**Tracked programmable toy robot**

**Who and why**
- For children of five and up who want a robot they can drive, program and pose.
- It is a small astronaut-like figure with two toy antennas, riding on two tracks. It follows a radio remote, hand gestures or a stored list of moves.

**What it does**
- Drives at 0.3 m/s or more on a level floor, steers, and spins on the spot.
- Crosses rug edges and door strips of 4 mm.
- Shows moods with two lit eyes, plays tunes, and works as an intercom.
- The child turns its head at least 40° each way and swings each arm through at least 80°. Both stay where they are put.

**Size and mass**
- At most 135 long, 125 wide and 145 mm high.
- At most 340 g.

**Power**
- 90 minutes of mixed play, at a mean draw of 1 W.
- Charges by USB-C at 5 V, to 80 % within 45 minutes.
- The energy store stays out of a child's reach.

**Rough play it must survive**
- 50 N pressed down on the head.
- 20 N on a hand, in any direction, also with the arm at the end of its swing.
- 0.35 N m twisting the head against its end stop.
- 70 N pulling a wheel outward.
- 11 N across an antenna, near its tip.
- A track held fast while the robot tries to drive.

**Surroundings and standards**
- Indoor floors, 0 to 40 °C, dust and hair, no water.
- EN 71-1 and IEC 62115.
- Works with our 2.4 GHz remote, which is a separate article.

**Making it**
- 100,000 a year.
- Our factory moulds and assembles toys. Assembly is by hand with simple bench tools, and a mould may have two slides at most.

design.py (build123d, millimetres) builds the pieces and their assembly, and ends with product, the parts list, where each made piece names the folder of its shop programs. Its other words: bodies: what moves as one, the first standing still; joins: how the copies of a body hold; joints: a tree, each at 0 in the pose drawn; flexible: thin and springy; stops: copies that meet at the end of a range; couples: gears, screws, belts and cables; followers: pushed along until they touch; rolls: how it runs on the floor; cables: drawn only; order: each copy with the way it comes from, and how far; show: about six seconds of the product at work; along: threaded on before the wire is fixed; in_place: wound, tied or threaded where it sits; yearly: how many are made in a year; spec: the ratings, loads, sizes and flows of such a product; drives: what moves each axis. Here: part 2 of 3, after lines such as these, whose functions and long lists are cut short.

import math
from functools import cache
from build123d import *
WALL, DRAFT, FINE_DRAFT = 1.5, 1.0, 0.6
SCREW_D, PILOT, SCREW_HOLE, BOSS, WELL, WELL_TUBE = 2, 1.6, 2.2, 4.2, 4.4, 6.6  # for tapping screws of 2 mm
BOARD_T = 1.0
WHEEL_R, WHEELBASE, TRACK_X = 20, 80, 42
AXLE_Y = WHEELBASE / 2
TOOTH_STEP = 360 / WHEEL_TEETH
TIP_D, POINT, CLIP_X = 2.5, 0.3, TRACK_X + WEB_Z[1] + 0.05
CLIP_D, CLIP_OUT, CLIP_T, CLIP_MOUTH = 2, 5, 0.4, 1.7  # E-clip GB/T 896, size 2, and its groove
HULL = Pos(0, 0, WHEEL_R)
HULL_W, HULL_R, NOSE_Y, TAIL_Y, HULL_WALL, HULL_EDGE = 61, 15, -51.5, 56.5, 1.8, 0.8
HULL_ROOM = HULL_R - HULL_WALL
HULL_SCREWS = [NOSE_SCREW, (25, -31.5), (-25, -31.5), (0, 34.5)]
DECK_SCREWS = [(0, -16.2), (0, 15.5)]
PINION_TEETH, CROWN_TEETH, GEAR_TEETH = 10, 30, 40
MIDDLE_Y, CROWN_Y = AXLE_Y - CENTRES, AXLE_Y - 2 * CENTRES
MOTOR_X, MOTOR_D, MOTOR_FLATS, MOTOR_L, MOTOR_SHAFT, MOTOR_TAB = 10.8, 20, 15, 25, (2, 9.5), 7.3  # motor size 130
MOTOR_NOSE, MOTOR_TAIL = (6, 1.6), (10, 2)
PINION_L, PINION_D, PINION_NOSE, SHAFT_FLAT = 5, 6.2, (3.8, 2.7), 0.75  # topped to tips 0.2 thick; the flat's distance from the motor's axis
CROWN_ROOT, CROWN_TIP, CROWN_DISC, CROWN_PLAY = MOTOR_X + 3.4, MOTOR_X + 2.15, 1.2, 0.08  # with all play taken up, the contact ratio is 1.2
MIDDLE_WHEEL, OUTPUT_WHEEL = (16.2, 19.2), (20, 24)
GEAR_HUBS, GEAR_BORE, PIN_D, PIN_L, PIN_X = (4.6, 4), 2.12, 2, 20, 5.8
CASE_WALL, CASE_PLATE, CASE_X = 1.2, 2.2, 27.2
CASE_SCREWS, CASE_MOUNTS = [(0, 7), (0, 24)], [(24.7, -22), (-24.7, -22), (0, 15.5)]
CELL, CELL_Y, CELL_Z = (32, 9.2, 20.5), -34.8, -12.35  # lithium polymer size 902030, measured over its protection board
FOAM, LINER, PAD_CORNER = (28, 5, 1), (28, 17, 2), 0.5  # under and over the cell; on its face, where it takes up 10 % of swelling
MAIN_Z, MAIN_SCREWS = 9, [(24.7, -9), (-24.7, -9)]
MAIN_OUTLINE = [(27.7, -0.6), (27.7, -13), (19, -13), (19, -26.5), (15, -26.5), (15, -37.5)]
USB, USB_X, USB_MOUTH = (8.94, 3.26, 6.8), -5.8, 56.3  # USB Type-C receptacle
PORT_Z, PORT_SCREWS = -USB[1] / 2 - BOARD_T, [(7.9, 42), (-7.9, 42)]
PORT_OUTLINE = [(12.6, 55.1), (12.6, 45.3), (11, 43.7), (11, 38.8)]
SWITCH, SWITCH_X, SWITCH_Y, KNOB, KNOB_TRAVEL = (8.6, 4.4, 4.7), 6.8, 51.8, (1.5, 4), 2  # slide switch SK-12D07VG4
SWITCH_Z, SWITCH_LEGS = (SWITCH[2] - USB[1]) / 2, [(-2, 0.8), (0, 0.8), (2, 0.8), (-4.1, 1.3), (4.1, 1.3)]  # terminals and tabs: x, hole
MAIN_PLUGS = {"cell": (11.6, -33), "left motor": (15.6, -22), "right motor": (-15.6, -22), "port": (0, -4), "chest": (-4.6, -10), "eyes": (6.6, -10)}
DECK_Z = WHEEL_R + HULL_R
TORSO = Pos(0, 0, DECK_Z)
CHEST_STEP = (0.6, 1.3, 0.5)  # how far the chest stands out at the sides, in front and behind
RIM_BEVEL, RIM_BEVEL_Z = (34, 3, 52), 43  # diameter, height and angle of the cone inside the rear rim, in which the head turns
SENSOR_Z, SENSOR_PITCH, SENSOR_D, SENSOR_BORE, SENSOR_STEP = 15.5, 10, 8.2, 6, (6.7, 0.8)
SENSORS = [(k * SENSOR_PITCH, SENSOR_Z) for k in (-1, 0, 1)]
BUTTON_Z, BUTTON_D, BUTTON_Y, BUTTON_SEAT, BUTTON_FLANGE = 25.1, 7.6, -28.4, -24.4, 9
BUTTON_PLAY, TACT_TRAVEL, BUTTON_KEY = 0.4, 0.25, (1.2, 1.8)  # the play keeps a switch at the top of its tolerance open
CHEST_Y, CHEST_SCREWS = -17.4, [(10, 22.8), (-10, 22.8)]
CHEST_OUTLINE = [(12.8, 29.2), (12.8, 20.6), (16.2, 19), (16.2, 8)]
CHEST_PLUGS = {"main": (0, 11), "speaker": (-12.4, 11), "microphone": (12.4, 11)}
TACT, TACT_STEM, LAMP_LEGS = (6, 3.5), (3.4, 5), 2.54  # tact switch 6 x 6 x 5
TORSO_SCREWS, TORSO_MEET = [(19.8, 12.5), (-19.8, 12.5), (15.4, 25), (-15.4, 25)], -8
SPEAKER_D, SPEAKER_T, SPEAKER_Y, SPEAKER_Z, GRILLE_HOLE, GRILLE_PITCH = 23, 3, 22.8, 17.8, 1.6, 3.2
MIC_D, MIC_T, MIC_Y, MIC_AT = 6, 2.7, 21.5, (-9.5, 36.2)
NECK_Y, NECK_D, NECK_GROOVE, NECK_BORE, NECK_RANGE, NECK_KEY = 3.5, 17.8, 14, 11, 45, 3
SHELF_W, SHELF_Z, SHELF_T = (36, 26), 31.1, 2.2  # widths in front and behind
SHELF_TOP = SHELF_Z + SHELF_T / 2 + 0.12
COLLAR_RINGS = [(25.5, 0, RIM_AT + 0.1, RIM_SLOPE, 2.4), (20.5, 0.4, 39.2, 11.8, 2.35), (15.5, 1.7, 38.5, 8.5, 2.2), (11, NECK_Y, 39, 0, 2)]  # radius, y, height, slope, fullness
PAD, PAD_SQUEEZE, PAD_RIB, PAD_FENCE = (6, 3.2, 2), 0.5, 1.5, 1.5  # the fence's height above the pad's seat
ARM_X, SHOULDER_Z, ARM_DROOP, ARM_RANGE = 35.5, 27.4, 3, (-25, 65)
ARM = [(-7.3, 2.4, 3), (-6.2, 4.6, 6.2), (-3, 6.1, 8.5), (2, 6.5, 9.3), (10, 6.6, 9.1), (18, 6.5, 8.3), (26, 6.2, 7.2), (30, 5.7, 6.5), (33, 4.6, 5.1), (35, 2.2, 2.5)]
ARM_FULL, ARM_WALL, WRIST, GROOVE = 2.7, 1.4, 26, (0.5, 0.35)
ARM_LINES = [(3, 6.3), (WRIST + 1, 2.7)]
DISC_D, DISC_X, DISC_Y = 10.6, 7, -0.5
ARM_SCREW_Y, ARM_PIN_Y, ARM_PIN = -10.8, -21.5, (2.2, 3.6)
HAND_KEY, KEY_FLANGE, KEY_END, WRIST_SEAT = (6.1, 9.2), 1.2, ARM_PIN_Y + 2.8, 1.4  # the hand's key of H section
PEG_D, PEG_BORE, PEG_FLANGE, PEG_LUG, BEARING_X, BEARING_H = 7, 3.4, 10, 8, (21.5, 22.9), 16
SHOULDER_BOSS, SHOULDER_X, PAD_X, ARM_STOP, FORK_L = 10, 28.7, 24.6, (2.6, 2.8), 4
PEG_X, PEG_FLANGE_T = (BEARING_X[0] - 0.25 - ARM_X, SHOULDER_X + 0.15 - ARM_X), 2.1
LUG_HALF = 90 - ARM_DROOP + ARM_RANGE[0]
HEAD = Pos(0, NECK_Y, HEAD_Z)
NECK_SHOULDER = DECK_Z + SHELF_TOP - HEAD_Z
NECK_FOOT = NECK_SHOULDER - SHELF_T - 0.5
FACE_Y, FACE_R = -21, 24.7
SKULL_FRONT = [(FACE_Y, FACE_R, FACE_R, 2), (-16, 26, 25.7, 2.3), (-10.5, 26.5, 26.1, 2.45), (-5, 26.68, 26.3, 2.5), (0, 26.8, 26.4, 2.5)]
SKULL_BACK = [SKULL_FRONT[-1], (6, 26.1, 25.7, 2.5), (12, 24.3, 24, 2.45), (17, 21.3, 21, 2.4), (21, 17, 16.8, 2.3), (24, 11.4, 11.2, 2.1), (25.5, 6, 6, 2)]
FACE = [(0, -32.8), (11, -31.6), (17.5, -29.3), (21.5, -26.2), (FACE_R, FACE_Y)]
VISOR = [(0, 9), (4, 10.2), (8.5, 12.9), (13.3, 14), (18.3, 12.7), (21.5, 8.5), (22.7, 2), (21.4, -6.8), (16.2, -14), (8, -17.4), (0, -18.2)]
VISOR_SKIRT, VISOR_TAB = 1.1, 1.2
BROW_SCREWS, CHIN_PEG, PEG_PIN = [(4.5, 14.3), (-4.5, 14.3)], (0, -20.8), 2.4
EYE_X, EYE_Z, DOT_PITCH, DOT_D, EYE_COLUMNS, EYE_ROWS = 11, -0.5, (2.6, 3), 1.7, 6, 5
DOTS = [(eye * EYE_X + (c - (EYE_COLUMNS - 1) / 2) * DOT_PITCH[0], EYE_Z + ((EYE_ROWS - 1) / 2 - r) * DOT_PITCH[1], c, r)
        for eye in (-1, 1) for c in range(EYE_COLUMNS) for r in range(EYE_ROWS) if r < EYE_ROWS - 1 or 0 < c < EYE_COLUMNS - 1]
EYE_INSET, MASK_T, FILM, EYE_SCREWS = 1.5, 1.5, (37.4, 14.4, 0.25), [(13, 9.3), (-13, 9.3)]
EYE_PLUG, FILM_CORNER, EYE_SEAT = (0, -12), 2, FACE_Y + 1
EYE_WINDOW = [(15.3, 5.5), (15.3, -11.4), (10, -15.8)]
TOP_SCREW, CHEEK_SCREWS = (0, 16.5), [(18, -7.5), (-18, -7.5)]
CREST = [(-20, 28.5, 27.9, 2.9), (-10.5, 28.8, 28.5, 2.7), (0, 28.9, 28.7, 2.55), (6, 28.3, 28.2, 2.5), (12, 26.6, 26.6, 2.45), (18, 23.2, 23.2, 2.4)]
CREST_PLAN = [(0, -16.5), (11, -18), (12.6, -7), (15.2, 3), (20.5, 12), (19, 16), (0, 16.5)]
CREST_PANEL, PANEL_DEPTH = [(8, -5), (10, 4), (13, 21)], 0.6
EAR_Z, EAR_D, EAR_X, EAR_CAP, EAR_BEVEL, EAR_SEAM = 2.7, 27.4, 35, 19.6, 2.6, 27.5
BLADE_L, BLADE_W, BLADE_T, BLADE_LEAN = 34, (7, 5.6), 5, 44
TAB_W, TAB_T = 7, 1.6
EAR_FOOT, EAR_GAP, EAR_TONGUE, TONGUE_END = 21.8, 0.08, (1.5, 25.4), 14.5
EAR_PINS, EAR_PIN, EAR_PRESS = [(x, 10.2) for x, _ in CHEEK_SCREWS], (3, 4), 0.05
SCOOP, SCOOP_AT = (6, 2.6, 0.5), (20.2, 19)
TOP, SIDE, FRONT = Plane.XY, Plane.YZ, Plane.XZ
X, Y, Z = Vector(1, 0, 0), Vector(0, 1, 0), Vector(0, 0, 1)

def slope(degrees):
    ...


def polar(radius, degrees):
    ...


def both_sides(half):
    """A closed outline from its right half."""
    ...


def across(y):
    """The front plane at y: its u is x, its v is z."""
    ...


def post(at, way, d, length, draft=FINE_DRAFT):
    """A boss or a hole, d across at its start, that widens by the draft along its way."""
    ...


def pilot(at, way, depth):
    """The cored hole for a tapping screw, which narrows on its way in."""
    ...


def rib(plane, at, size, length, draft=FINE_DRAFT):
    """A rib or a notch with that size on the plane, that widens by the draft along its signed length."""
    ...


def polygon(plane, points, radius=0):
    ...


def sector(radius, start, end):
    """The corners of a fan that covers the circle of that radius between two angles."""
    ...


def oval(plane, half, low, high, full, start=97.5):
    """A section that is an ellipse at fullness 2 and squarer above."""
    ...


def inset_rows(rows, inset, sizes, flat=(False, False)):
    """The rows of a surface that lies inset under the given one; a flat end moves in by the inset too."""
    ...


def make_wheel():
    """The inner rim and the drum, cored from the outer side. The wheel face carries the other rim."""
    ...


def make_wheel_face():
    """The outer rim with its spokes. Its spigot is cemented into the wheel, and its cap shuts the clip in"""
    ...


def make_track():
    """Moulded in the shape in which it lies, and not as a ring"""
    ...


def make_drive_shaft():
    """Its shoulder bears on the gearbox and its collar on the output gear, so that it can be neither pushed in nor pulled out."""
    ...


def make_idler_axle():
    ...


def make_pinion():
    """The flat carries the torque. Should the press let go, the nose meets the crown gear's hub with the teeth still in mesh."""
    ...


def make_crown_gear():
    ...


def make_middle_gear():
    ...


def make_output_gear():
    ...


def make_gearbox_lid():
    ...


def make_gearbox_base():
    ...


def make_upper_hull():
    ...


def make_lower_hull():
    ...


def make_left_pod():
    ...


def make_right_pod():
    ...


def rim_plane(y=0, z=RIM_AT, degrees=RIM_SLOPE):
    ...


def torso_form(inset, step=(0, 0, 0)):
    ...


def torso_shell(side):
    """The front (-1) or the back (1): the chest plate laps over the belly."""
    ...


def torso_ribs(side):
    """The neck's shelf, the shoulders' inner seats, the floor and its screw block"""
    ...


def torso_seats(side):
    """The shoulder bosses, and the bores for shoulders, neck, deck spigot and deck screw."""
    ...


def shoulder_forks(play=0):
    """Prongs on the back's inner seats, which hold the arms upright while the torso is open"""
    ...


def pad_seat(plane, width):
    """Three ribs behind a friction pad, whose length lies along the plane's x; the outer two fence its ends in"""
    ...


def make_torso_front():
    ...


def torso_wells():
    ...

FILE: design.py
def make_torso_back():
    pad_foot = PAD[2] - PAD_SQUEEZE
    with BuildPart() as torso:
        add(torso_ribs(1) + [post((x, TORSO_MEET, z), Y, WELL_TUBE, 40) for x, z in TORSO_SCREWS])
        with BuildPart():  # seats of speaker and microphone
            add([post((0, SPEAKER_Y - SPEAKER_T, SPEAKER_Z), Y, SPEAKER_D + 2.3, 12, 2), post((MIC_AT[0], MIC_Y - MIC_T, MIC_AT[1]), Y, MIC_D + 2.4, 10, 2)])
            add([post((0, SPEAKER_Y + 10, SPEAKER_Z), -Y, SPEAKER_D - 2.7, 10, 2), post((MIC_AT[0], MIC_Y + 8, MIC_AT[1]), -Y, MIC_D - 2.4, 8, 2)], mode=Mode.SUBTRACT)
        add(shoulder_forks() + pad_seat(Plane((0, NECK_Y + NECK_D / 2 + pad_foot, SHELF_TOP + PAD[1] / 2), X, Y), PAD[1] + 0.6))
        for s in (1, -1):
            add(pad_seat(Plane((s * (BEARING_X[1] + 2.5), PEG_D / 2 + pad_foot, SHOULDER_Z), Z, Y), 5.4))
            with BuildPart():  # the arm's two stops
                add([rib(FRONT, (s * (BEARING_X[0] - 1), SHOULDER_Z + up * (PEG_FLANGE + ARM_STOP[1] + 0.6) / 2), ARM_STOP, -30) for up in (1, -1)])
                swept = [(-u, SHOULDER_Z + v) for u, v in sector(PEG_LUG, 0, LUG_HALF - ARM_DROOP + ARM_RANGE[1])]
                extrude(polygon(SIDE, swept), amount=HULL_W, both=True, mode=Mode.SUBTRACT)
        add(torso_form(WALL / 2), mode=Mode.INTERSECT)
        add(torso_shell(1))
        torso_seats(1)
        add(post((0, NECK_Y, RIM_BEVEL_Z), Z, *RIM_BEVEL), mode=Mode.SUBTRACT)
        add([rib(across(PEG_D / 2 + pad_foot), (s * PAD_X, SHOULDER_Z), (PAD[1] + 0.1, PAD[0] + 0.1), PEG_D / 2 + pad_foot) for s in (1, -1)], mode=Mode.SUBTRACT)
        add([post((0, SPEAKER_Y, SPEAKER_Z), -Y, SPEAKER_D + 0.15, SPEAKER_T), post((MIC_AT[0], MIC_Y, MIC_AT[1]), -Y, MIC_D + 0.1, MIC_T)], mode=Mode.SUBTRACT)
        add(torso_wells() + [post((x, TORSO_MEET + 1, z), -Y, BOSS + 0.05, 1) for x, z in TORSO_SCREWS], mode=Mode.SUBTRACT)
        add([post((x, TORSO_MEET, z), Y, SCREW_HOLE, 4, 0) for x, z in TORSO_SCREWS], mode=Mode.SUBTRACT)
        with BuildSketch(across(SPEAKER_Y)):
            with Locations((0, SPEAKER_Z), MIC_AT):
                Circle(GRILLE_HOLE / 2)
            for ring in (1, 2):
                with Locations((0, SPEAKER_Z)), PolarLocations(ring * GRILLE_PITCH, 6 * ring, 90 / ring - 15):
                    Circle(GRILLE_HOLE / 2)
        extrude(amount=-10, mode=Mode.SUBTRACT)
    return torso.part


def collar_skin(drop=0):
    rings = [oval(rim_plane(y, z - drop, degrees), r, r, r, full, 52.5) for r, y, z, degrees, full in COLLAR_RINGS]
    return Shell.make_loft(rings).face()


def collar_gap():
    """The gap in the collar's sleeve, whose ends stop the head"""
    radius, stop = COLLAR_RINGS[-1][0], NECK_RANGE + math.degrees(math.asin(NECK_KEY / (NECK_D + 0.4)))
    with BuildPart() as gap:
        with BuildSketch(TOP.offset(SHELF_TOP)):
            with Locations((0, NECK_Y)):
                Circle(radius + 0.5)
                add(polygon(TOP, sector(radius + 1, 90 - stop + 0.5, 90 + stop - 0.5)), mode=Mode.INTERSECT)
        extrude(amount=12, taper=-DRAFT)
    return gap.part


def make_collar():
    radius, _, top, *_ = COLLAR_RINGS[-1]
    with BuildPart() as collar:
        add(Solid.extrude(collar_skin(), -WALL * Z))
        add(torso_form(WALL + 0.2), mode=Mode.INTERSECT)
        # A sleeve stands on the shelf and guides the neck
        add(post((0, NECK_Y, SHELF_TOP), Z, 2 * radius + 0.1, top + 0.1 - SHELF_TOP, DRAFT))
        add([post((0, NECK_Y, SHELF_TOP), Z, NECK_D + 0.3, 8, DRAFT), collar_gap()], mode=Mode.SUBTRACT)
    return collar.part


def make_button():
    with BuildPart() as button:
        add(post((0, BUTTON_SEAT, BUTTON_Z), -Y, BUTTON_D, 6, -FINE_DRAFT))
        face = Plane((0, BUTTON_Y, BUTTON_Z), z_dir=(0, -1, slope(8)))
        split(bisect_by=face, keep=Keep.BOTTOM)
        fillet(button.faces().filter_by(GeomType.PLANE).sort_by(Axis.Y)[0].edges(), 0.5)
        # Flange, key, hollow and the stem that works the switch
        add([post((0, BUTTON_SEAT, BUTTON_Z), Y, BUTTON_FLANGE, 1, 0), rib(across(BUTTON_SEAT), (BUTTON_D / 2, BUTTON_Z), (BUTTON_KEY[0],) * 2, BUTTON_KEY[1], 0)])
        add(post((0, BUTTON_Y + WALL, BUTTON_Z), Y, BUTTON_D - 2.4, 5), mode=Mode.SUBTRACT)
        stem = CHEST_Y - TACT_STEM[1] - BUTTON_PLAY
        add(post((0, stem, BUTTON_Z), -Y, 2.4, stem - BUTTON_Y - 1))
    return button.part


def make_sensor_bezel():
    with BuildPart() as bezel:
        add([post((x, CHEST_Y, z), -Y, SENSOR_D, 13, -FINE_DRAFT) for x, z in SENSORS])
        add(torso_form(0.05, CHEST_STEP), mode=Mode.INTERSECT)
        with BuildSketch(across(CHEST_Y)):  # the plate that the board's screws clamp
            with Locations((0, SENSOR_Z)):
                SlotOverall(2 * SENSOR_PITCH + SENSOR_D + 1, SENSOR_D + 1)
            with Locations([(x, z - 2) for x, z in CHEST_SCREWS]):
                SlotCenterToCenter(4, BOSS + 0.8, rotation=90)
            with Locations(CHEST_SCREWS):
                Circle(SCREW_HOLE / 2, mode=Mode.SUBTRACT)
        extrude(amount=1.2)
        add([post((x, CHEST_Y, z), -Y, SENSOR_BORE - 0.1, 13) for x, z in SENSORS], mode=Mode.SUBTRACT)
        with BuildPart(mode=Mode.SUBTRACT):  # the step inside each mouth
            add([post((x, CHEST_Y - 6, z), -Y, SENSOR_STEP[0] - 0.1, 7) for x, z in SENSORS])
            add(torso_form(SENSOR_STEP[1], CHEST_STEP), mode=Mode.SUBTRACT)
    return bezel.part


# Arms. Both sides share the two halves.

@cache
def arm_form(inset):
    return Solid.make_loft([oval(across(-s), w, h, h, ARM_FULL) for s, w, h in inset_rows(ARM, inset, 2, (True, True))])


def arm_shell(start):
    """The arm up to the wrist, with its panel lines from start on."""
    (first, top), (end, low) = ARM_LINES
    high = top + (low - top) * (start - first) / (end - first)
    with BuildPart() as shell:
        add(arm_form(0))
        with BuildPart(mode=Mode.SUBTRACT):
            for up in (1, -1):
                line = [(-start, up * high), (-end, up * low), (-end, up * (low + GROOVE[0])), (-start, up * (high + GROOVE[0]))]
                extrude(polygon(SIDE, line), amount=10, both=True)
            add(arm_form(GROOVE[1]), mode=Mode.SUBTRACT)
        split(bisect_by=across(-WRIST), keep=Keep.BOTTOM)
    return shell.part


def make_hand():
    width, height = HAND_KEY
    with BuildPart() as hand:
        add(arm_form(0))
        with BuildPart(mode=Mode.SUBTRACT):
            add(arm_form(ARM_WALL))
            add(rib(across(KEY_END), (0, 0), (2 * width, height - 2 * KEY_FLANGE), 20, -FINE_DRAFT), mode=Mode.INTERSECT)
        split(bisect_by=across(-WRIST - 0.1))
        # The key's flanges lie in the wrist's seat and carry twist and bending; its web hangs on the arm's pin
        add([rib(across(KEY_END), (0, up * (height - KEY_FLANGE) / 2), (width, KEY_FLANGE), KEY_END + WRIST + 0.1) for up in (1, -1)])
        with BuildPart():
            add(rib(across(KEY_END), (0, 0), (TAB_T - 0.15, height - KEY_FLANGE), 20))
            add(arm_form(ARM_WALL / 2), mode=Mode.INTERSECT)
        add(post((-2, ARM_PIN_Y, 0), X, ARM_PIN[0] + 0.1, 4, 0), mode=Mode.SUBTRACT)
    return hand.part


def wrist_seat(side):
    """The wall at the wrist, on the outer (1) or inner side, with its window for the hand's key"""
    with BuildPart() as seat:
        add(rib(SIDE.offset(-side), (-WRIST, 0), (2 * WRIST_SEAT, 20), side * 9))
        add(rib(across(KEY_END), (0, 0), (HAND_KEY[0] + 0.05, HAND_KEY[1] + 0.05), 20), mode=Mode.SUBTRACT)
    return seat.part


def make_outer_arm():
    d, length = ARM_PIN
    with BuildPart() as arm:
        add(post((DISC_X, DISC_Y, 0), -X, DISC_D, 3, 3))
        fillet(arm.faces().sort_by(Axis.X)[-1].edges(), 0.5)
        add(arm_shell(ARM_LINES[0][0]))
        add(arm_form(ARM_WALL) - wrist_seat(1), mode=Mode.SUBTRACT)
        split(bisect_by=SIDE)
        # The pin for hand and inner half, and the screw boss
        add([post((TAB_T / 2, ARM_PIN_Y, 0), X, d + 0.8, 4.7), post((TAB_T / 2, ARM_PIN_Y, 0), -X, d, length + 0.4, 0), post((0.4 - length, ARM_PIN_Y, 0), -X, d, 0.4, -45)])
        add(post((-TAB_T / 2, ARM_SCREW_Y, 0), X, BOSS, 6.5))
        add(pilot((-TAB_T / 2, ARM_SCREW_Y, 0), X, 6), mode=Mode.SUBTRACT)
    return arm.part


def arm_well():
    return post((-TAB_T / 2 - WALL, ARM_SCREW_Y, 0), -X, WELL, 6)


def make_inner_arm():
    flange, neck = PEG_X
    with BuildPart() as arm:
        add([arm_shell(PEG_LUG + 1), post((neck, 0, 0), X, SHOULDER_BOSS, 2.5, 3)])  # the lines begin clear of the mould's slides
        with BuildPart(mode=Mode.SUBTRACT):  # hollow, but for the peg's root and its ribs
            add(arm_form(ARM_WALL))
            add([post((-TAB_T / 2, 0, 0), -X, PEG_D - 0.6, 7), wrist_seat(-1)], mode=Mode.SUBTRACT)
            add([rib(SIDE.offset(-TAB_T), (0, 0), size, -7) for size in ((-2 * ARM_SCREW_Y - WELL, WALL), (1, 20))], mode=Mode.SUBTRACT)
        split(bisect_by=SIDE, keep=Keep.BOTTOM)
        # The peg, its flange with the stop lug, the pin's socket and the screw well
        add(post((neck, 0, 0), -X, PEG_D, neck - flange, 0))
        with BuildSketch(SIDE.offset(flange)):
            Circle(PEG_LUG)
            add(polygon(TOP, sector(PEG_LUG, 180 - LUG_HALF, 180 + LUG_HALF)), mode=Mode.INTERSECT)
            Circle(PEG_FLANGE / 2)
        extrude(amount=-PEG_FLANGE_T)
        add(post((flange, 0, 0), X, PEG_BORE, -flange), mode=Mode.SUBTRACT)
        add([post((-TAB_T / 2, ARM_PIN_Y, 0), -X, ARM_PIN[0] + 2, 4.7), post((-TAB_T / 2, ARM_SCREW_Y, 0), -X, WELL_TUBE, 4.9, DRAFT)])
        add([post((0, ARM_PIN_Y, 0), -X, ARM_PIN[0] + 0.1, ARM_PIN[1] + 0.5, 0), post((0, ARM_SCREW_Y, 0), -X, SCREW_HOLE, 3, 0), arm_well()], mode=Mode.SUBTRACT)
    return arm.part


# Head

def head_loft(rows):
    return Solid.make_loft([oval(across(y), a, c, c, full) for y, a, c, full in rows])


@cache
def skull(inset, side=0):
    """The head's shell in front of the seam (-1), behind it (1), or whole."""
    rows = {-1: SKULL_FRONT, 1: SKULL_BACK, 0: SKULL_FRONT + SKULL_BACK[1:]}[side]
    return head_loft(inset_rows(rows, inset, 2, (side <= 0, side >= 0)))


def crown_slot():
    """The slot in the seam for the crown's tab"""
    return rib(across(TAB_T / 2 + 0.15), (0, 26), (TAB_W + 0.2, 6), TAB_T + 0.3, 0)


def ear_seats():
    """Round openings in the seam, in which the ears' skirts lie."""
    reach = EAR_SEAM - CHEEK_SCREWS[0][0]
    return [post((s * EAR_SEAM, 0, EAR_Z), -s * X, EAR_D + 2 * EAR_GAP, reach, -DRAFT) for s in (1, -1)]


def head_shell(side):
    """With its half of the hollow neck, whose groove turns in the torso's shelf."""
    top, bottom, neck, ease = NECK_SHOULDER, NECK_FOOT, NECK_D / 2, 0.15
    with BuildPart() as shell:
        groove = [(neck, top + ease), (NECK_GROOVE / 2, top), (NECK_GROOVE / 2, bottom), (neck, bottom - ease)]
        inside = [(NECK_BORE / 2, bottom - WALL - ease), (NECK_BORE / 2, top + WALL), (neck - WALL, top + WALL + ease), (neck - WALL, -20)]
        revolve(polygon(FRONT, [(neck, -20), *groove, (neck, bottom - WALL), *inside]), Axis.Z, 180 * side)
        add(skull(0, side))
        if side > 0:  # the key that meets the collar's stops
            add(rib(across(COLLAR_RINGS[-1][0] + 0.2), (0, top + 7), (NECK_KEY, 6), 4))
        add(skull(WALL, side), mode=Mode.SUBTRACT)
        add([post((0, 0, top + WALL + ease), Z, NECK_D - 2 * WALL, 12, 0), crown_slot(), *ear_seats()], mode=Mode.SUBTRACT)
    return shell.part


def head_joints():
    """Where the head's three screws pass from its back into its front, and the thickness of the tab or tongue that each clamps."""
    return [(x, -gap / 2, z, gap) for (x, z), gap in ((TOP_SCREW, TAB_T), *((at, EAR_TONGUE[0]) for at in CHEEK_SCREWS))]


def boss_reliefs():
    return [post((x, y - 9, z), -Y, SCREW_HOLE, 14) for x, y, z, _ in head_joints()] + [post((x, -9, z), -Y, SCREW_HOLE, 14) for x, z in EAR_PINS]


def make_head_front():
    (d, length), seat = EAR_PIN, -EAR_TONGUE[0] / 2
    with BuildPart() as head:
        # Ribs, bosses, the pins that the ears are pressed on, and the holes in the bulkhead behind the face
        add([rib(across(-TAB_T), (math.copysign(abs(x) + 5, x), z), (7, 1.1), -FACE_Y) for x, z in CHEEK_SCREWS + EAR_PINS])
        add(skull(WALL / 2, -1), mode=Mode.INTERSECT)
        add(ear_seats(), mode=Mode.SUBTRACT)
        add(head_shell(-1))
        for x, z in EAR_PINS:
            add([post((x, seat, z), -Y, BOSS, seat - FACE_Y - 1), post((x, seat, z), Y, d, length - 0.6, 0), post((x, seat + length - 0.6, z), Y, d, 0.6, -40)])
        add([post((x, y, z), -Y, BOSS, y - FACE_Y - 1) for x, y, z, _ in head_joints()])
        add([pilot((x, y, z), -Y, 10) for x, y, z, _ in head_joints()] + boss_reliefs(), mode=Mode.SUBTRACT)
        with BuildSketch(across(FACE_Y)):
            add(polygon(TOP, both_sides(EYE_WINDOW), 1.5))
            with Locations(BROW_SCREWS + EYE_SCREWS):
                Circle(SCREW_HOLE / 2)
            with Locations(CHIN_PEG):
                Circle(PEG_PIN / 2 + 0.05)
        extrude(amount=-WALL, mode=Mode.SUBTRACT)
        add([post((x, EYE_SEAT, z), Y, WELL, WALL) for x, z in EYE_SCREWS], mode=Mode.SUBTRACT)
    return head.part


def head_wells():
    return [post((x, y + gap + WALL, z), Y, WELL, 28) for x, y, z, gap in head_joints()]


def make_head_back():
    with BuildPart() as head:
        # Screw wells, and the sockets for the ears' pins
        add([post((x, EAR_TONGUE[0] / 2, z), Y, EAR_PIN[0] + 2.2, 28) for x, z in EAR_PINS])
        add([post((x, EAR_TONGUE[0] / 2, z), Y, EAR_PIN[0] + 0.15, 28, -FINE_DRAFT) for x, z in EAR_PINS], mode=Mode.SUBTRACT)
        add([post((x, gap / 2, z), Y, WELL_TUBE, 28) for x, y, z, gap in head_joints()])
        add(skull(WALL / 2, 1), mode=Mode.INTERSECT)
        add(head_shell(1))
        add(head_wells(), mode=Mode.SUBTRACT)
        add([post((x, 0, z), Y, SCREW_HOLE, 4, 0) for x, y, z, _ in head_joints()], mode=Mode.SUBTRACT)
        with BuildPart(mode=Mode.SUBTRACT):  # the scoops above the ears
            with BuildSketch(across(2.5)):
                for s in (1, -1):
                    with Locations((s * SCOOP_AT[0], SCOOP_AT[1])):
                        RectangleRounded(*SCOOP[:2], 0.8, rotation=-s * 45)
            extrude(amount=-14, taper=-2)
            add(skull(SCOOP[2], 1), mode=Mode.SUBTRACT)
    return head.part


def moved_in(curve, inset, count):
    """Points that lie inset to the left of a curve in the top plane."""
    return [curve @ (k / count) + Z.cross(curve % (k / count)) * inset for k in range(count + 1)]


@cache
def dome(inset):
    points = moved_in(Edge.make_spline(FACE, [X, Vector(0.35, 1, 0)]), inset, 8)
    with BuildPart() as form:
        with BuildSketch():
            with BuildLine():
                Spline(*points, tangents=[X, (0.35, 1)])
                Polyline(points[-1], (0, points[-1].Y), points[0])
            make_face()
        revolve(axis=Axis.Y)
    return form.part


def visor_outline(inset):
    return Wire([Edge.make_spline(moved_in(Edge.make_spline(both_sides(VISOR)[::-1], periodic=True), inset, 48)[:-1], periodic=True, parameters=list(range(49)))])


@cache
def visor_prism(inset):
    return Solid.make_loft([across(FACE_Y + 1) * visor_outline(inset), across(FACE_Y - 13) * visor_outline(inset + 14 * slope(DRAFT))], ruled=True)


def make_face_plate():
    foot = FACE_Y - VISOR_TAB
    with BuildPart() as plate:
        # Two screw bosses and a peg, which also clamp the visor's tabs
        add([post((x, foot, z), -Y, BOSS, 10) for x, z in BROW_SCREWS] + [post((CHIN_PEG[0], foot, CHIN_PEG[1]), -Y, PEG_PIN + 1.2, 6)])
        add(dome(WALL / 2), mode=Mode.INTERSECT)
        add([dome(0) - dome(WALL), post((CHIN_PEG[0], FACE_Y + WALL, CHIN_PEG[1]), -Y, PEG_PIN - 0.1, 3)])
        add([visor_prism(-0.1), *(pilot((x, foot, z), -Y, 5.8) for x, z in BROW_SCREWS)], mode=Mode.SUBTRACT)
        fillet(plate.faces().filter_by(GeomType.REVOLUTION).sort_by(SortBy.AREA)[-1].edges().filter_by(GeomType.BSPLINE).filter_by(lambda e: e.length > FACE_R), 0.3)
    return plate.part


def make_visor():
    with BuildPart() as visor:
        add(dome(0) & visor_prism(0))
        with BuildSketch(across(FACE_Y)):  # tabs at brow and chin
            add(polygon(TOP, both_sides([(8, 6), (8, BROW_SCREWS[0][1] + 2.6)]), 1.5))
            with Locations((0, CHIN_PEG[1] + 2)):
                RectangleRounded(8, 6, 1)
            with Locations(BROW_SCREWS):
                Circle(SCREW_HOLE / 2, mode=Mode.SUBTRACT)
            with Locations(CHIN_PEG):
                Circle(PEG_PIN / 2 + 0.1, mode=Mode.SUBTRACT)
        extrude(amount=VISOR_TAB)
        add(dome(WALL - 0.1) & visor_prism(VISOR_SKIRT), mode=Mode.SUBTRACT)
    return visor.part


def make_eye_mask():
    back = FACE_Y - BOARD_T
    with BuildPart() as mask:
        extrude(Face(across(back) * visor_outline(EYE_INSET)), amount=MASK_T, dir=-Y)
        add([post((x, back, z), -Y, BOSS, 5.6, -FINE_DRAFT) for x, z in EYE_SCREWS])
        add(dome(WALL + 0.1), mode=Mode.INTERSECT)
        with BuildSketch(across(back)):
            with Locations([dot[:2] for dot in DOTS]):
                Circle(DOT_D / 2)
        extrude(amount=MASK_T, mode=Mode.SUBTRACT)
        add([pilot((x, back, z), -Y, 4.6) for x, z in EYE_SCREWS], mode=Mode.SUBTRACT)
    return mask.part


def make_crown():
    with BuildPart() as crown:
        extrude(polygon(TOP.offset(10), both_sides(CREST_PLAN), 2), amount=22, dir=Z, taper=DRAFT)
        add(head_loft(CREST), mode=Mode.INTERSECT)
        add(skull(-0.1), mode=Mode.SUBTRACT)
        with BuildPart(mode=Mode.SUBTRACT):  # the sunken panel
            extrude(polygon(TOP.offset(10), both_sides(CREST_PANEL), 2.5), amount=22, dir=Z)
            add(head_loft([(y, a - PANEL_DEPTH, c - PANEL_DEPTH, full) for y, a, c, full in CREST]), mode=Mode.SUBTRACT)
        # A tab goes down through the seam, and the head's top screw through the tab
        foot = TOP_SCREW[1] - 3
        add(rib(TOP.offset(foot), (0, 0), (TAB_W - 0.3, TAB_T - 0.07), 27.4 - foot))
        add(post((0, -2, TOP_SCREW[1]), Y, SCREW_HOLE, 4, 0), mode=Mode.SUBTRACT)
    return crown.part


def ear_cup(inset):
    """The ear's outside, or the room under it, which runs on past the tongue."""
    r, face, foot = EAR_D / 2 - inset, EAR_X - inset, TONGUE_END - 1 if inset else EAR_FOOT
    lean = (EAR_SEAM - foot) * slope(DRAFT)
    with BuildPart() as cup:
        profile = [(foot, 0), (foot, r + (lean if inset else -lean)), (EAR_SEAM, r), (face - EAR_BEVEL, r - 0.1), (face, EAR_CAP / 2 - inset / 2), (face, 0)]
        revolve(polygon(TOP.offset(EAR_Z), profile), Axis((0, 0, EAR_Z), X))
        if not inset:
            fillet(cup.edges().filter_by(GeomType.CIRCLE).group_by(Axis.X)[-2], 2)
    return cup.part


def ear_holes(length):
    """Through the left ear's tongue: for the cheek's screw, and tight on the pin."""
    return [post((x, -EAR_TONGUE[0], z), Y, d, length, 0) for (x, z), d in ((CHEEK_SCREWS[0], SCREW_HOLE), (EAR_PINS[0], EAR_PIN[0] - EAR_PRESS))]


@cache
def make_left_ear():
    plane = Plane((EAR_SEAM, 0, EAR_Z), x_dir=(0, *polar(1, 90 - BLADE_LEAN)), z_dir=X)
    blade = lambda start, inset: polygon(plane, [(start, inset - BLADE_W[0] / 2), (BLADE_L - inset, inset - BLADE_W[1] / 2), (BLADE_L - inset, BLADE_W[1] / 2 - inset), (start, BLADE_W[0] / 2 - inset)], 2 - inset)
    with BuildPart() as ear:
        extrude(blade(8, 0), amount=BLADE_T / 2, both=True, taper=DRAFT)
        extrude(blade(EAR_D / 2 + 1.5, WALL), amount=BLADE_T, dir=-X, taper=-DRAFT, mode=Mode.SUBTRACT)
        add(ear_cup(0))
        add(ear_cup(WALL), mode=Mode.SUBTRACT)
        with BuildPart():  # a tongue across the whole cup, which the head's halves clamp at a screw and at a pin
            add(rib(SIDE.offset(TONGUE_END), (0, EAR_Z), (EAR_TONGUE[0] - 0.07, EAR_TONGUE[1]), EAR_X - TONGUE_END))
            add(ear_cup(WALL / 3), mode=Mode.INTERSECT)
        add(ear_holes(2 * EAR_TONGUE[0]), mode=Mode.SUBTRACT)
    return ear.part


def make_right_ear():
    with BuildPart() as ear:
        mirror(make_left_ear(), about=SIDE)
    return ear.part


# Die-cut pieces and bare boards

def flat_piece(size, radius=PAD_CORNER):
    with BuildPart() as piece:
        with BuildSketch():
            RectangleRounded(*size[:2], radius)
        extrude(amount=size[2])
    return piece.part


def make_friction_pad():
    return flat_piece(PAD)


def make_cell_pad():
    return flat_piece(FOAM)


def make_cell_liner():
    return flat_piece(LINER)


def make_diffuser():
    return flat_piece(FILM, FILM_CORNER)

def board(outline, screws, legs=()):
    with BuildPart() as laminate:
        with BuildSketch():
            add(outline)
            with Locations(screws):
                Circle(SCREW_HOLE / 2, mode=Mode.SUBTRACT)
            for x, y, d in legs:
                with Locations((x, y)):
                    Circle(d / 2, mode=Mode.SUBTRACT)
        extrude(amount=BOARD_T, dir=Z)
    return laminate.part


def sensor_legs(count):
    """An emitter's two legs as sold; the receiver's three are spread from 1.27 to 1.7, for room between their pads."""
    return [((k / (count - 1) - 0.5) * LAMP_LEGS * (count + 1) / 3, 0) for k in range(count)]


def make_main_board():
    return board(polygon(TOP, both_sides(MAIN_OUTLINE), 1), MAIN_SCREWS)


def make_port_board():
    return board(polygon(TOP, both_sides(PORT_OUTLINE), 1), PORT_SCREWS, [(SWITCH_X + x, SWITCH_Y, d) for x, d in SWITCH_LEGS])


def make_chest_board():
    return board(polygon(TOP, both_sides(CHEST_OUTLINE), 1), CHEST_SCREWS, [(x + u, z, 0.8) for x, z in SENSORS for u, _ in sensor_legs(2 if x else 3)])


def make_eye_board():
    return board(Face(visor_outline(EYE_INSET)), EYE_SCREWS)


# Bought parts

def make_screw(length):
    with BuildPart() as screw:
        revolve(polygon(FRONT, [(0, -length), (0.2, -length), (SCREW_D / 2, 1.6 - length), (SCREW_D / 2, 0), (1.9, 0), (1.9, 0.95), (1.3, 1.65), (0, 1.65)]), Axis.Z)
        add([rib(TOP.offset(0.6), (0, 0), size, 1.1, 8) for size in ((1.7, 0.35), (0.35, 1.7))], mode=Mode.SUBTRACT)
    return screw.part


def make_clip():
    with BuildPart() as clip:
        with BuildSketch():
            Circle(CLIP_OUT / 2)
            Circle(CLIP_D / 2, mode=Mode.SUBTRACT)
            Rectangle(CLIP_OUT, CLIP_MOUTH, align=(Align.MIN, Align.CENTER), mode=Mode.SUBTRACT)
        extrude(amount=CLIP_T)
    return clip.part


def make_gear_pin():
    with BuildPart() as pin:
        add(post((0, 0, 0), Z, PIN_D, PIN_L, 0))
        chamfer(pin.edges().filter_by(GeomType.CIRCLE), 0.2)
    return pin.part


def make_motor_can():
    with BuildPart() as can:
        with BuildSketch():
            Circle(MOTOR_D / 2)
            Rectangle(MOTOR_D, MOTOR_FLATS, mode=Mode.INTERSECT)
        extrude(amount=-MOTOR_L)
        add([post((0, 0, 0), Z, *MOTOR_NOSE, 0), post((0, 0, -MOTOR_L), -Z, *MOTOR_TAIL, 0)])
        add([rib(TOP.offset(-MOTOR_L), (s * MOTOR_TAB, 0), (0.4, 1.8), -3, 0) for s in (1, -1)])
        add(post((0, 0, -MOTOR_L), Z, MOTOR_SHAFT[0] + 0.04, MOTOR_L + 2, 0), mode=Mode.SUBTRACT)
        add(post((0, 0, -4.1), Z, 5.2, 2.2, 0), mode=Mode.SUBTRACT)
    return can.part


def make_motor_shaft():
    with BuildPart() as shaft:
        add([post((0, 0, 0.2 - MOTOR_L), Z, MOTOR_SHAFT[0], MOTOR_L - 0.2 + MOTOR_SHAFT[1], 0), post((0, 0, -4), Z, 5, 2, 0)])
        with Locations((SHAFT_FLAT, 0, MOTOR_SHAFT[1] - PINION_L + 0.3)):
            Box(1, 2, PINION_L, align=(Align.MIN, Align.CENTER, Align.MIN), mode=Mode.SUBTRACT)
    return shaft.part


def make_cell():
    with BuildPart() as cell:
        Box(*CELL, align=(Align.CENTER, Align.CENTER, Align.MIN))
        fillet(cell.edges().filter_by(Axis.X), 1.5)
    return cell.part


def make_speaker():
    with BuildPart() as speaker:
        r = SPEAKER_D / 2
        revolve(polygon(FRONT, [(0, 0.6), (4, 1.4), (r - 1.5, 0.5), (r - 1.5, 0), (r, 0), (r, SPEAKER_T - 0.6), (6.5, SPEAKER_T + 0.6), (6.5, SPEAKER_T + 2.2), (0, SPEAKER_T + 2.2)]), Axis.Z)
    return speaker.part


def make_microphone():
    with BuildPart() as microphone:
        add(post((0, 0, 0), Z, MIC_D, MIC_T, 0))
    return microphone.part


def make_sensor(legs):
    """An emitter or a receiver in the 5 mm lamp package."""
    with BuildPart() as sensor:
        add(post((0, 0, 0), Z, 5, 8.6, 0))
        fillet(sensor.faces().sort_by(Axis.Z)[-1].edges(), 2.4)
        add([post((0, 0, 0), Z, 5.8, 1, 0), *(post((u, v, 0), -Z, 0.6, BOARD_T + 1, 0) for u, v in sensor_legs(legs))])
    return sensor.part


def make_tact_case():
    with BuildPart() as case:
        Box(TACT[0], TACT[0], TACT[1], align=(Align.CENTER, Align.CENTER, Align.MIN))
        add([post((0, 0, 1.5 - TACT_TRAVEL), Z, TACT_STEM[0] + 1.1, 1 + TACT_TRAVEL, 0), post((0, 0, 2), Z, TACT_STEM[0] + 0.1, 2, 0)], mode=Mode.SUBTRACT)
    return case.part


def make_tact_plunger():
    with BuildPart() as plunger:
        add([post((0, 0, 1.5), Z, TACT_STEM[0] + 1, 1, 0), post((0, 0, 1.5), Z, TACT_STEM[0], TACT_STEM[1] - 1.5, 0)])
    return plunger.part


def make_switch_case():
    with BuildPart() as case:
        Box(*SWITCH)
        add([rib(TOP.offset(-SWITCH[2] / 2), (x, 0), (0.3, d - 0.3), -2.5, 0) for x, d in SWITCH_LEGS])
        Box(3.4 + KNOB_TRAVEL, 1.7, 2.2, mode=Mode.SUBTRACT)
        Box(KNOB[0] + KNOB_TRAVEL + 0.2, 3, KNOB[0] + 0.1, align=(Align.CENTER, Align.MIN, Align.CENTER), mode=Mode.SUBTRACT)
    return case.part


def make_switch_slider():
    with BuildPart() as slider:
        Box(3.4, 1.6, 2.1)
        Box(KNOB[0], KNOB[1] + SWITCH[1] / 2, KNOB[0], align=(Align.CENTER, Align.MIN, Align.CENTER))
    return slider.part


def make_usb_socket():
    with BuildPart() as socket:
        with BuildSketch(FRONT):
            RectangleRounded(USB[0], USB[1], 1.5)
        extrude(amount=USB[2])
        with BuildSketch(FRONT):
            SlotOverall(8.34, 2.56)
            Rectangle(6.69, 0.7, mode=Mode.SUBTRACT)
        extrude(amount=6.2, mode=Mode.SUBTRACT)
    return socket.part


# Places

def facing(at, way, x_dir=None):
    return Location(Plane(at, x_dir=x_dir, z_dir=way))


SIDES = [HULL, HULL * Rot(0, 180, 0)]  # the right side is the left one, turned over


def on_axle(y, x=0):
    return [side * facing((x, y, 0), X, Y) for side in SIDES]


def on_motor(y):
    return [side * facing((MOTOR_X, y, 0), Y, X) for side in SIDES]


ARMS = [TORSO * Pos(s * ARM_X, 0, SHOULDER_Z) * Rot(ARM_DROOP, 0, 0) * Rot(0, 90 - s * 90, 0) for s in (1, -1)]
PADS = [TORSO * facing((s * PAD_X, PEG_D / 2 - PAD_SQUEEZE, SHOULDER_Z), Y, Z) for s in (1, -1)]
PADS.append(TORSO * facing((0, NECK_Y + NECK_D / 2 - PAD_SQUEEZE, SHELF_TOP + PAD[1] / 2 + 0.1), Y, X))
ON_CHEST = [TORSO * facing((x, CHEST_Y, z), -Y, X) for x, z in [*SENSORS, (0, BUTTON_Z)]]
SHORT_SCREWS = {
    "main board": [HULL * Pos(x, y, MAIN_Z + BOARD_T) for x, y in MAIN_SCREWS],
    "port board": [HULL * Pos(x, y, PORT_Z + BOARD_T) for x, y in PORT_SCREWS],
    "deck": [HULL * facing((x, y, HULL_ROOM), -Z) for x, y in DECK_SCREWS],
    "arms": [arm * facing((-TAB_T / 2 - WALL, ARM_SCREW_Y, 0), -X) for arm in ARMS],
    "eye board": [HEAD * facing((x, EYE_SEAT, z), Y) for x, z in EYE_SCREWS]}
LONG_SCREWS = {
    "gearbox": [HULL * Pos(x, y, CASE_PLATE) for x, y in CASE_SCREWS],
    "hull": [HULL * facing((x, y, -WALL), -Z) for x, y in HULL_SCREWS],
    "chest board": [TORSO * facing((x, CHEST_Y + BOARD_T, z), Y) for x, z in CHEST_SCREWS],
    "torso": [TORSO * facing((x, TORSO_MEET + 1 + WALL, z), Y) for x, z in TORSO_SCREWS],
    "face": [HEAD * facing((x, FACE_Y + WALL, z), Y) for x, z in BROW_SCREWS],
    "head": [HEAD * facing((x, y + gap + WALL, z), Y) for x, y, z, gap in head_joints()]}

if __name__ == "__main__":
    wheel, wheel_face, track, drive_shaft, idler_axle = make_wheel(), make_wheel_face(), make_track(), make_drive_shaft(), make_idler_axle()
    pinion, crown_gear, middle_gear, output_gear, gear_pin = make_pinion(), make_crown_gear(), make_middle_gear(), make_output_gear(), make_gear_pin()
    motor_can, motor_shaft, outer_arm, inner_arm, pad, emitter = make_motor_can(), make_motor_shaft(), make_outer_arm(), make_inner_arm(), make_friction_pad(), make_sensor(2)
    hand, short_screw, long_screw, mount_screw = make_hand(), make_screw(6), make_screw(8), make_screw(10)
    clip, cell_pad = make_clip(), make_cell_pad()
    wheels = on_axle(AXLE_Y, TRACK_X) + on_axle(-AXLE_Y, TRACK_X)
    assembly = Compound(children=[
        HULL * make_lower_hull(),  # Lower hull-1
        HULL * make_upper_hull(),  # Upper hull-1
        HULL * make_left_pod(),  # Left pod-1
        HULL * make_right_pod(),  # Right pod-1
        *[place * wheel for place in wheels],  # Wheel
        *[place * Rot(0, 0, TOOTH_STEP / 2) * wheel_face for place in wheels],  # Wheel face
        *[place * Pos(0, 0, CLIP_X - TRACK_X) * clip for place in wheels],  # Wheel clip
        *[place * track for place in on_axle(0, TRACK_X)],  # Track
        *[place * drive_shaft for place in on_axle(AXLE_Y)],  # Drive shaft
        *[place * idler_axle for place in on_axle(-AXLE_Y)],  # Idler axle
        HULL * make_gearbox_base(),  # Gearbox base-1
        HULL * make_gearbox_lid(),  # Gearbox lid-1
        *[place * motor_can for place in on_motor(0)],  # Motor can
        *[place * motor_shaft for place in on_motor(0)],  # Motor shaft
        *[place * pinion for place in on_motor(MOTOR_SHAFT[1] - PINION_L)],  # Pinion
        *[place * crown_gear for place in on_axle(CROWN_Y)],  # Crown gear
        *[place * middle_gear for place in on_axle(MIDDLE_Y)],  # Middle gear
        *[place * output_gear for place in on_axle(AXLE_Y)],  # Output gear
        *[place * gear_pin for place in on_axle(CROWN_Y, PIN_X) + on_axle(MIDDLE_Y, PIN_X)],  # Gear pin
        HULL * Pos(0, CELL_Y, CELL_Z) * make_cell(),  # Cell-1
        *[HULL * Pos(0, CELL_Y, z) * cell_pad for z in (CELL_Z - FOAM[2], CELL_Z + CELL[2])],  # Cell pad
        HULL * facing((0, CELL_Y - CELL[1] / 2, CELL_Z + CELL[2] / 2), -Y, X) * make_cell_liner(),  # Cell liner-1
        HULL * Pos(0, 0, MAIN_Z) * make_main_board(),  # Main board-1
        HULL * Pos(0, 0, PORT_Z) * make_port_board(),  # Port board-1
        HULL * Pos(USB_X, USB_MOUTH, 0) * make_usb_socket(),  # USB socket-1
        HULL * Pos(SWITCH_X, SWITCH_Y, SWITCH_Z) * make_switch_case(),  # Switch case-1
        HULL * Pos(SWITCH_X + KNOB_TRAVEL / 2, SWITCH_Y, SWITCH_Z) * make_switch_slider(),  # Switch slider-1
        TORSO * make_torso_front(),  # Torso front-1
        TORSO * make_torso_back(),  # Torso back-1
        TORSO * make_collar(),  # Collar-1
        TORSO * make_button(),  # Button-1
        TORSO * make_sensor_bezel(),  # Sensor bezel-1
        TORSO * facing((0, CHEST_Y, 0), Y, -X) * make_chest_board(),  # Chest board-1
        *[place * emitter for place in ON_CHEST[0:3:2]],  # Emitter
        ON_CHEST[1] * make_sensor(3),  # Receiver-1
        ON_CHEST[3] * make_tact_case(),  # Tact switch case-1
        ON_CHEST[3] * make_tact_plunger(),  # Tact switch plunger-1
        TORSO * facing((0, SPEAKER_Y, SPEAKER_Z), -Y) * make_speaker(),  # Speaker-1
        TORSO * facing((MIC_AT[0], MIC_Y, MIC_AT[1]), -Y) * make_microphone(),  # Microphone-1
        *[place * pad for place in PADS],  # Friction pad
        *[place * outer_arm for place in ARMS],  # Outer arm
        *[place * inner_arm for place in ARMS],  # Inner arm
        *[place * hand for place in ARMS],  # Hand
        HEAD * make_head_front(),  # Head front-1
        HEAD * make_head_back(),  # Head back-1
        HEAD * make_face_plate(),  # Face plate-1
        HEAD * make_visor(),  # Visor-1
        HEAD * make_eye_mask(),  # Eye mask-1
        HEAD * facing((0, FACE_Y - BOARD_T - MASK_T, EYE_Z), -Y, X) * make_diffuser(),  # Diffuser-1
        HEAD * facing((0, FACE_Y, 0), -Y, X) * make_eye_board(),  # Eye board-1
        HEAD * make_crown(),  # Crown-1
        HEAD * make_left_ear(),  # Left ear-1
        HEAD * make_right_ear(),  # Right ear-1
        *[place * short_screw for places in SHORT_SCREWS.values() for place in places],  # Short screw
        *[place * long_screw for places in LONG_SCREWS.values() for place in places],  # Long screw
        *[HULL * Pos(x, y, CASE_PLATE) * mount_screw for x, y in CASE_MOUNTS],  # Mounting screw
    ])


def made(material, finish, *names):
    return {name: {"folder": name.lower().replace(" ", "_"), "material": material, "finish": finish} for name in names}


def bought(name, finish, material, **grams):
    return {piece.replace("_", " "): {"bought": name, "finish": finish, "material": material, "grams": g} for piece, g in grams.items()}


def screws(where):
    """The names of the screws that fasten that piece."""
    name, table = ("Short screw", SHORT_SCREWS) if where in SHORT_SCREWS else ("Long screw", LONG_SCREWS)
    uses = [use for use, places in table.items() for _ in places]
    return [f"{name}-{k + 1}" for k, use in enumerate(uses) if use == where]


def put(copies, way=None, travel=0):
    copies = [copies] if isinstance(copies, str) else copies
    return {"put": copies, "from": list(way), "travel": travel} if way else {"put": copies}


def hinge(name, at, axis, **more):
    return {"name": name, "type": "hinge", "on": "hull", "moves": name, "at": list(at), "axis": list(axis), **more}


def lead(d, colour, *points):
    """A cable through (frame, point, direction); what lies in the head's frame turns with it."""
    return {"d": d, "finish": f"{colour} plastic", "through": [["head" if frame is HEAD else "hull", list((frame * Pos(*at)).position), list(way)] for frame, at, way in points]}


def ribbon(cores, *points):
    """Cores side by side along x: at the plugs' pitch at both ends, closer in between."""
    pitch = lambda n: 1 if n in (0, len(points) - 1) else 0.65
    return [lead(0.6, ("red", "black", "grey")[min(k, 2)], *((frame, Vector(at) + X * (k - (cores - 1) / 2) * pitch(n), way) for n, (frame, at, way) in enumerate(points))) for k in range(cores)]


def motor_leads(s, name):
    """From the tabs, round the edge of the main board, into the plug."""
    (x, y), tabs_y = MAIN_PLUGS[f"{name} motor"], -MOTOR_L - 2.6
    bend = lambda out: [(HULL, (s * 22.4, y - 6 - out, 6.4), (s, 0, 0.3)), (HULL, (s * (26.2 + out), y - 3, 9.4), (0, 1, 0.8)), (HULL, (s * 22.6, y + out, PLUG_Z), -s * X), (HULL, (x + s * 3, y + out, PLUG_Z), -s * X)]
    return [lead(0.8, "red", (HULL, (s * (MOTOR_X + MOTOR_TAB), tabs_y, 0.9), Z), *bend(-0.5)),
            lead(0.8, "black", (HULL, (s * (MOTOR_X - MOTOR_TAB), tabs_y, 0.9), Z), (HULL, (s * 9.4, tabs_y - 0.6, 7), s * X), *bend(0.5))]


def folded(x):
    """The spare length of a lead to the chest board, folded beside the ribbons."""
    turns = ((-3.6, 19, -Y), (-6.6, 16, -Z), (-3.6, 13, Y), (2, 13, Y), (7, 13, Y), (12.4, 13, Y), (15.4, 10, -Z), (12.4, 7, -Y), (7, 7, -Y), (-1, 7, -Y))
    return [(TORSO, (x, y, z), way) for y, z, way in turns]


def sound_leads(dx, colour):
    """One core each of the speaker's and the microphone's lead."""
    speaker, microphone = (dx - CHEST_PLUGS[name][0] for name in ("speaker", "microphone"))
    plug = lambda x: (TORSO, (x, CHEST_BACK, CHEST_PLUGS["speaker"][1]), -Y)
    return [lead(0.6, colour, (TORSO, (9 + dx, SPEAKER_Y - SPEAKER_T - 0.2, SPEAKER_Z + dx * 3), -Y), (TORSO, (speaker, 9, 19), -Y), (TORSO, (speaker, 2, 19), -Y), *folded(speaker), plug(speaker)),
            lead(0.6, colour, (TORSO, (MIC_AT[0] + dx, MIC_Y - MIC_T, MIC_AT[1]), -Y), (TORSO, (dx - 14.8, 12, 32.6), (-0.3, -1, -0.8)), (TORSO, (dx - 13.6, 7.4, 29.4), (1, -0.8, -0.4)),
                 (TORSO, (dx - 10.6, 3.4, 23.4), (0, -0.6, -1)), *folded(microphone), plug(microphone))]


def drive_train(k, s):
    """One side's gears, each with its shaft. Motor and crown gear are lowered in mesh, one in each hand."""
    return [{"group": f"crown {k}", "steps": [put(f"Crown gear-{k}"), put(f"Gear pin-{k}", s * X, 22)]},
            {"group": f"motor {k}", "steps": [put([f"Motor can-{k}", f"Motor shaft-{k}"]), put(f"Pinion-{k}", Y, 8), put(f"@crown {k}", s * X, 20)]},
            {"group": f"middle {k}", "steps": [put(f"Middle gear-{k}"), put(f"Gear pin-{k + 2}", s * X, 22)]},
            {"group": f"output {k}", "steps": [put(f"Drive shaft-{k}"), put(f"Output gear-{k}", s * X, 34)]}]


def wheel_steps(k, s):
    """One side's wheels go on when the hull is shut."""
    both = lambda piece: [f"{piece}-{k}", f"{piece}-{k + 2}"]
    return [put(both("Wheel"), s * X, 20), put(both("Wheel clip"), -Y, 5), put(both("Wheel face"), s * X, 10)]


HANDS = [(1, 1, "left"), (2, -1, "right")]
MOTOR = "brushed motor size 130, 3.7 V, 11000 rpm, stall 0.9 A and 2.5 mN m, with D-cut shaft and suppression capacitor"
PLUG_Z = MAIN_Z + BOARD_T + 1.4
CHEST_BACK = CHEST_Y + BOARD_T + 4.2

product = {
    "name": "Tracked programmable toy robot",
    "yearly": 100000,
    "pieces": {
        **made("ABS", "#85878b plastic", "Lower hull", "Upper hull", "Collar", "Button"),
        **made("ABS", "#4c4d52 plastic", "Left pod", "Right pod", "Crown"),
        **made("ABS", "white plastic", "Wheel face", "Wheel", "Torso front", "Torso back", "Outer arm", "Inner arm", "Hand", "Head front", "Head back", "Face plate", "Left ear", "Right ear"),
        **made("ABS", "black plastic", "Gearbox base", "Gearbox lid", "Sensor bezel", "Eye mask"),
        **made("PC", "#1238c8 clear plastic", "Visor"),
        **made("TPE", "black rubber", "Track"),
        **made("acetal (POM)", "white plastic", "Pinion", "Crown gear", "Middle gear", "Output gear"),
        **made("bolt steel 23MnB4", "zinc steel", "Drive shaft", "Idler axle"),
        **made("rubber NBR", "black rubber", "Friction pad"),
        **made("foam", "black foam", "Cell pad", "Cell liner"),
        **made("PET", "clear", "Diffuser"),
        **made("FR4", "green plastic", "Main board", "Port board", "Chest board", "Eye board"),
        **bought(MOTOR, "zinc steel", "steel", Motor_can=16.5, Motor_shaft=1),
        **bought("lithium polymer cell 902030, 3.7 V 450 mAh, 6C discharge and 1.5C charge, with protection circuit and thermistor", "aluminium", "lithium polymer", Cell=10.7),
        **bought("speaker 23 mm, 8 ohm 0.5 W", "black plastic", "steel", Speaker=4),
        **bought("electret microphone 6 x 2.7", "aluminium", "aluminium", Microphone=0.2),
        **bought("infrared LED 5 mm, 940 nm, 1.3 V 50 mA", "black plastic", "epoxy", Emitter=0.3),
        **bought("infrared receiver 38 kHz, 5 mm package, 2.7 to 5.5 V", "black plastic", "epoxy", Receiver=0.3),
        **bought("tact switch 6 x 6 x 5, 50 mA, 1.6 N, with its return spring", "black plastic", "PA6", Tact_switch_case=0.2, Tact_switch_plunger=0.05),
        **bought("slide switch SK-12D07VG4, SPDT, 0.3 A, with detent", "black plastic", "PA6", Switch_case=0.4, Switch_slider=0.05),
        **bought("USB Type-C receptacle, 6 pins, 5 V 3 A", "stainless steel", "stainless steel", USB_socket=0.7),
        "Gear pin": {"bought": f"ISO2338 {PIN_D}x{PIN_L}"},
        "Wheel clip": {"bought": "E-clip GB/T 896, size 2, for shafts of 2.5 to 3", "finish": "black steel", "material": "spring steel", "grams": 0.04, "flexible": True},
        "Short screw": {"bought": "TAPPING 2x6"},
        "Long screw": {"bought": "TAPPING 2x8"},
        "Mounting screw": {"bought": "TAPPING 2x10"}},
    "bodies": {
        "hull": ["Lower hull-1"],
        **{f"{name} {body}": copies for k, s, name in HANDS for body, copies in {
            "drive": [f"Wheel-{k}", f"Wheel face-{k}", f"Wheel clip-{k}", f"Drive shaft-{k}", f"Output gear-{k}"],
            "idler": [f"Wheel-{k + 2}", f"Wheel face-{k + 2}", f"Wheel clip-{k + 2}", f"Idler axle-{k}"],
            "middle gear": [f"Middle gear-{k}"], "crown gear": [f"Crown gear-{k}"], "rotor": [f"Motor shaft-{k}", f"Pinion-{k}"],
            "arm": [f"Inner arm-{k}", f"Outer arm-{k}", f"Hand-{k}", screws("arms")[k - 1]]}.items()},
        "head": ["Head front-1", "Head back-1", "Face plate-1", "Visor-1", "Eye mask-1", "Diffuser-1", "Eye board-1", "Crown-1", "Left ear-1", "Right ear-1", *screws("eye board"), *screws("face"), *screws("head")],
        "button": ["Button-1"],
        "plunger": ["Tact switch plunger-1"],
        "power switch": ["Switch slider-1"]},
    "joins": [
        *([a, b, "press"] for k in (1, 2) for a, b in ((f"Output gear-{k}", f"Drive shaft-{k}"), (f"Pinion-{k}", f"Motor shaft-{k}"))),
        *([ear, "Head front-1", "press"] for ear in ("Left ear-1", "Right ear-1")),
        *([f"Wheel clip-{n}", shaft, "snap"] for k in (1, 2) for n, shaft in ((k, f"Drive shaft-{k}"), (k + 2, f"Idler axle-{k}"))),
        *([f"Wheel face-{n}", f"Wheel-{n}", "glue"] for n in (1, 2, 3, 4)),
        *([part, "Chest board-1", "solder"] for part in ("Emitter-1", "Emitter-2", "Receiver-1", "Tact switch case-1")),
        *([part, "Port board-1", "solder"] for part in ("USB socket-1", "Switch case-1")),
        *([part, "Torso back-1", "glue"] for part in ("Speaker-1", "Microphone-1")),
        # Pads and film are self-adhesive
        *([f"Friction pad-{k}", "Torso back-1", "glue"] for k in (1, 2, 3)),
        ["Diffuser-1", "Eye mask-1", "glue"], *([foam, "Cell-1", "glue"] for foam in ("Cell pad-1", "Cell pad-2", "Cell liner-1"))],
    "joints": [
        *(hinge(f"{name} {body}", (s * x, y, WHEEL_R), axis) for k, s, name in HANDS for body, x, y, axis in (
            ("drive", TRACK_X, AXLE_Y, X), ("idler", TRACK_X, -AXLE_Y, X), ("middle gear", MIDDLE_WHEEL[0], MIDDLE_Y, X), ("crown gear", CROWN_ROOT, CROWN_Y, X), ("rotor", MOTOR_X, 0, Y))),
        *(hinge(f"{name} arm", (s * SHOULDER_X, 0, DECK_Z + SHOULDER_Z), -X, range=list(ARM_RANGE), holds_by=[f"Friction pad-{k}", f"Inner arm-{k}"]) for k, s, name in HANDS),
        hinge("head", (0, NECK_Y, DECK_Z + SHELF_Z), Z, range=[-NECK_RANGE, NECK_RANGE], holds_by=["Friction pad-3", "Head back-1"]),
        {**hinge("button", (0, BUTTON_Y, DECK_Z + BUTTON_Z), Y, range=[0, BUTTON_PLAY + TACT_TRAVEL]), "type": "slide"},
        {**hinge("plunger", (0, CHEST_Y, DECK_Z + BUTTON_Z), Y, range=[0, TACT_TRAVEL]), "type": "slide"},
        {**hinge("power switch", (SWITCH_X, SWITCH_Y, WHEEL_R + SWITCH_Z), X, range=[-KNOB_TRAVEL, 0]), "type": "slide"}],
    "stops": [
        *({"joint": f"{name} arm", "at": end, "between": [f"Inner arm-{k}", "Torso back-1"]} for k, s, name in HANDS for end in ARM_RANGE),
        *({"joint": "head", "at": end, "between": ["Head back-1", "Collar-1"]} for end in (-NECK_RANGE, NECK_RANGE)),
        {"joint": "button", "at": 0, "between": ["Button-1", "Torso front-1"]},
        {"joint": "button", "at": BUTTON_PLAY + TACT_TRAVEL, "between": ["Button-1", "Tact switch plunger-1"]},
        *({"joint": "plunger", "at": end, "between": ["Tact switch plunger-1", "Tact switch case-1"]} for end in (0, TACT_TRAVEL)),
        *({"joint": "power switch", "at": end, "between": ["Switch slider-1", "Switch case-1"]} for end in (-KNOB_TRAVEL, 0))],
    "followers": [{"joint": "plunger", "between": ["Tact switch plunger-1", "Button-1"], "toward": -1}],
    "couples": [couple for k, s, name in HANDS for couple in (
        {"follows": f"{name} middle gear", "drive": f"{name} drive", "ratio": -GEAR_TEETH / PINION_TEETH, "between": [f"Middle gear-{k}", f"Output gear-{k}"]},
        {"follows": f"{name} crown gear", "drive": f"{name} middle gear", "ratio": -GEAR_TEETH / PINION_TEETH, "between": [f"Crown gear-{k}", f"Middle gear-{k}"]},
        {"follows": f"{name} rotor", "drive": f"{name} crown gear", "ratio": s * CROWN_TEETH / PINION_TEETH, "between": [f"Pinion-{k}", f"Crown gear-{k}"]},
        {"follows": f"{name} idler", "drive": f"{name} drive", "between": [f"Wheel-{k + 2}", f"Wheel-{k}"], "belt": f"Track-{k}"})],
    # 2.5 mN m x 48 x 0.7 gives 0.08 N m at stall; a wheel runs free at 230 rpm, and at 145 under the rated torque. The speed is that
    # on a level floor, 190 rpm or 0.4 m/s at 0.014 N m. Against a wall a track slips at 0.023 N m. If it is held or jammed, its bridge
    # reports the current, and the controller stops a motor that has drawn over 0.6 A for half a second
    "drives": [{"joint": f"{name} drive", "by": [f"Motor can-{k}", f"Motor shaft-{k}"], "rated": 0.03, "peak": 0.08, "speed": 1140} for k, s, name in HANDS],
    # The robot runs on its tracks, which lie between these wheels and the floor and move with them
    "rolls": {"along": [0, -1, 0], "wheels": [[f"{name} {body}", f"Wheel-{k + more}"] for k, s, name in HANDS for body, more in (("drive", 0), ("idler", 2))]},
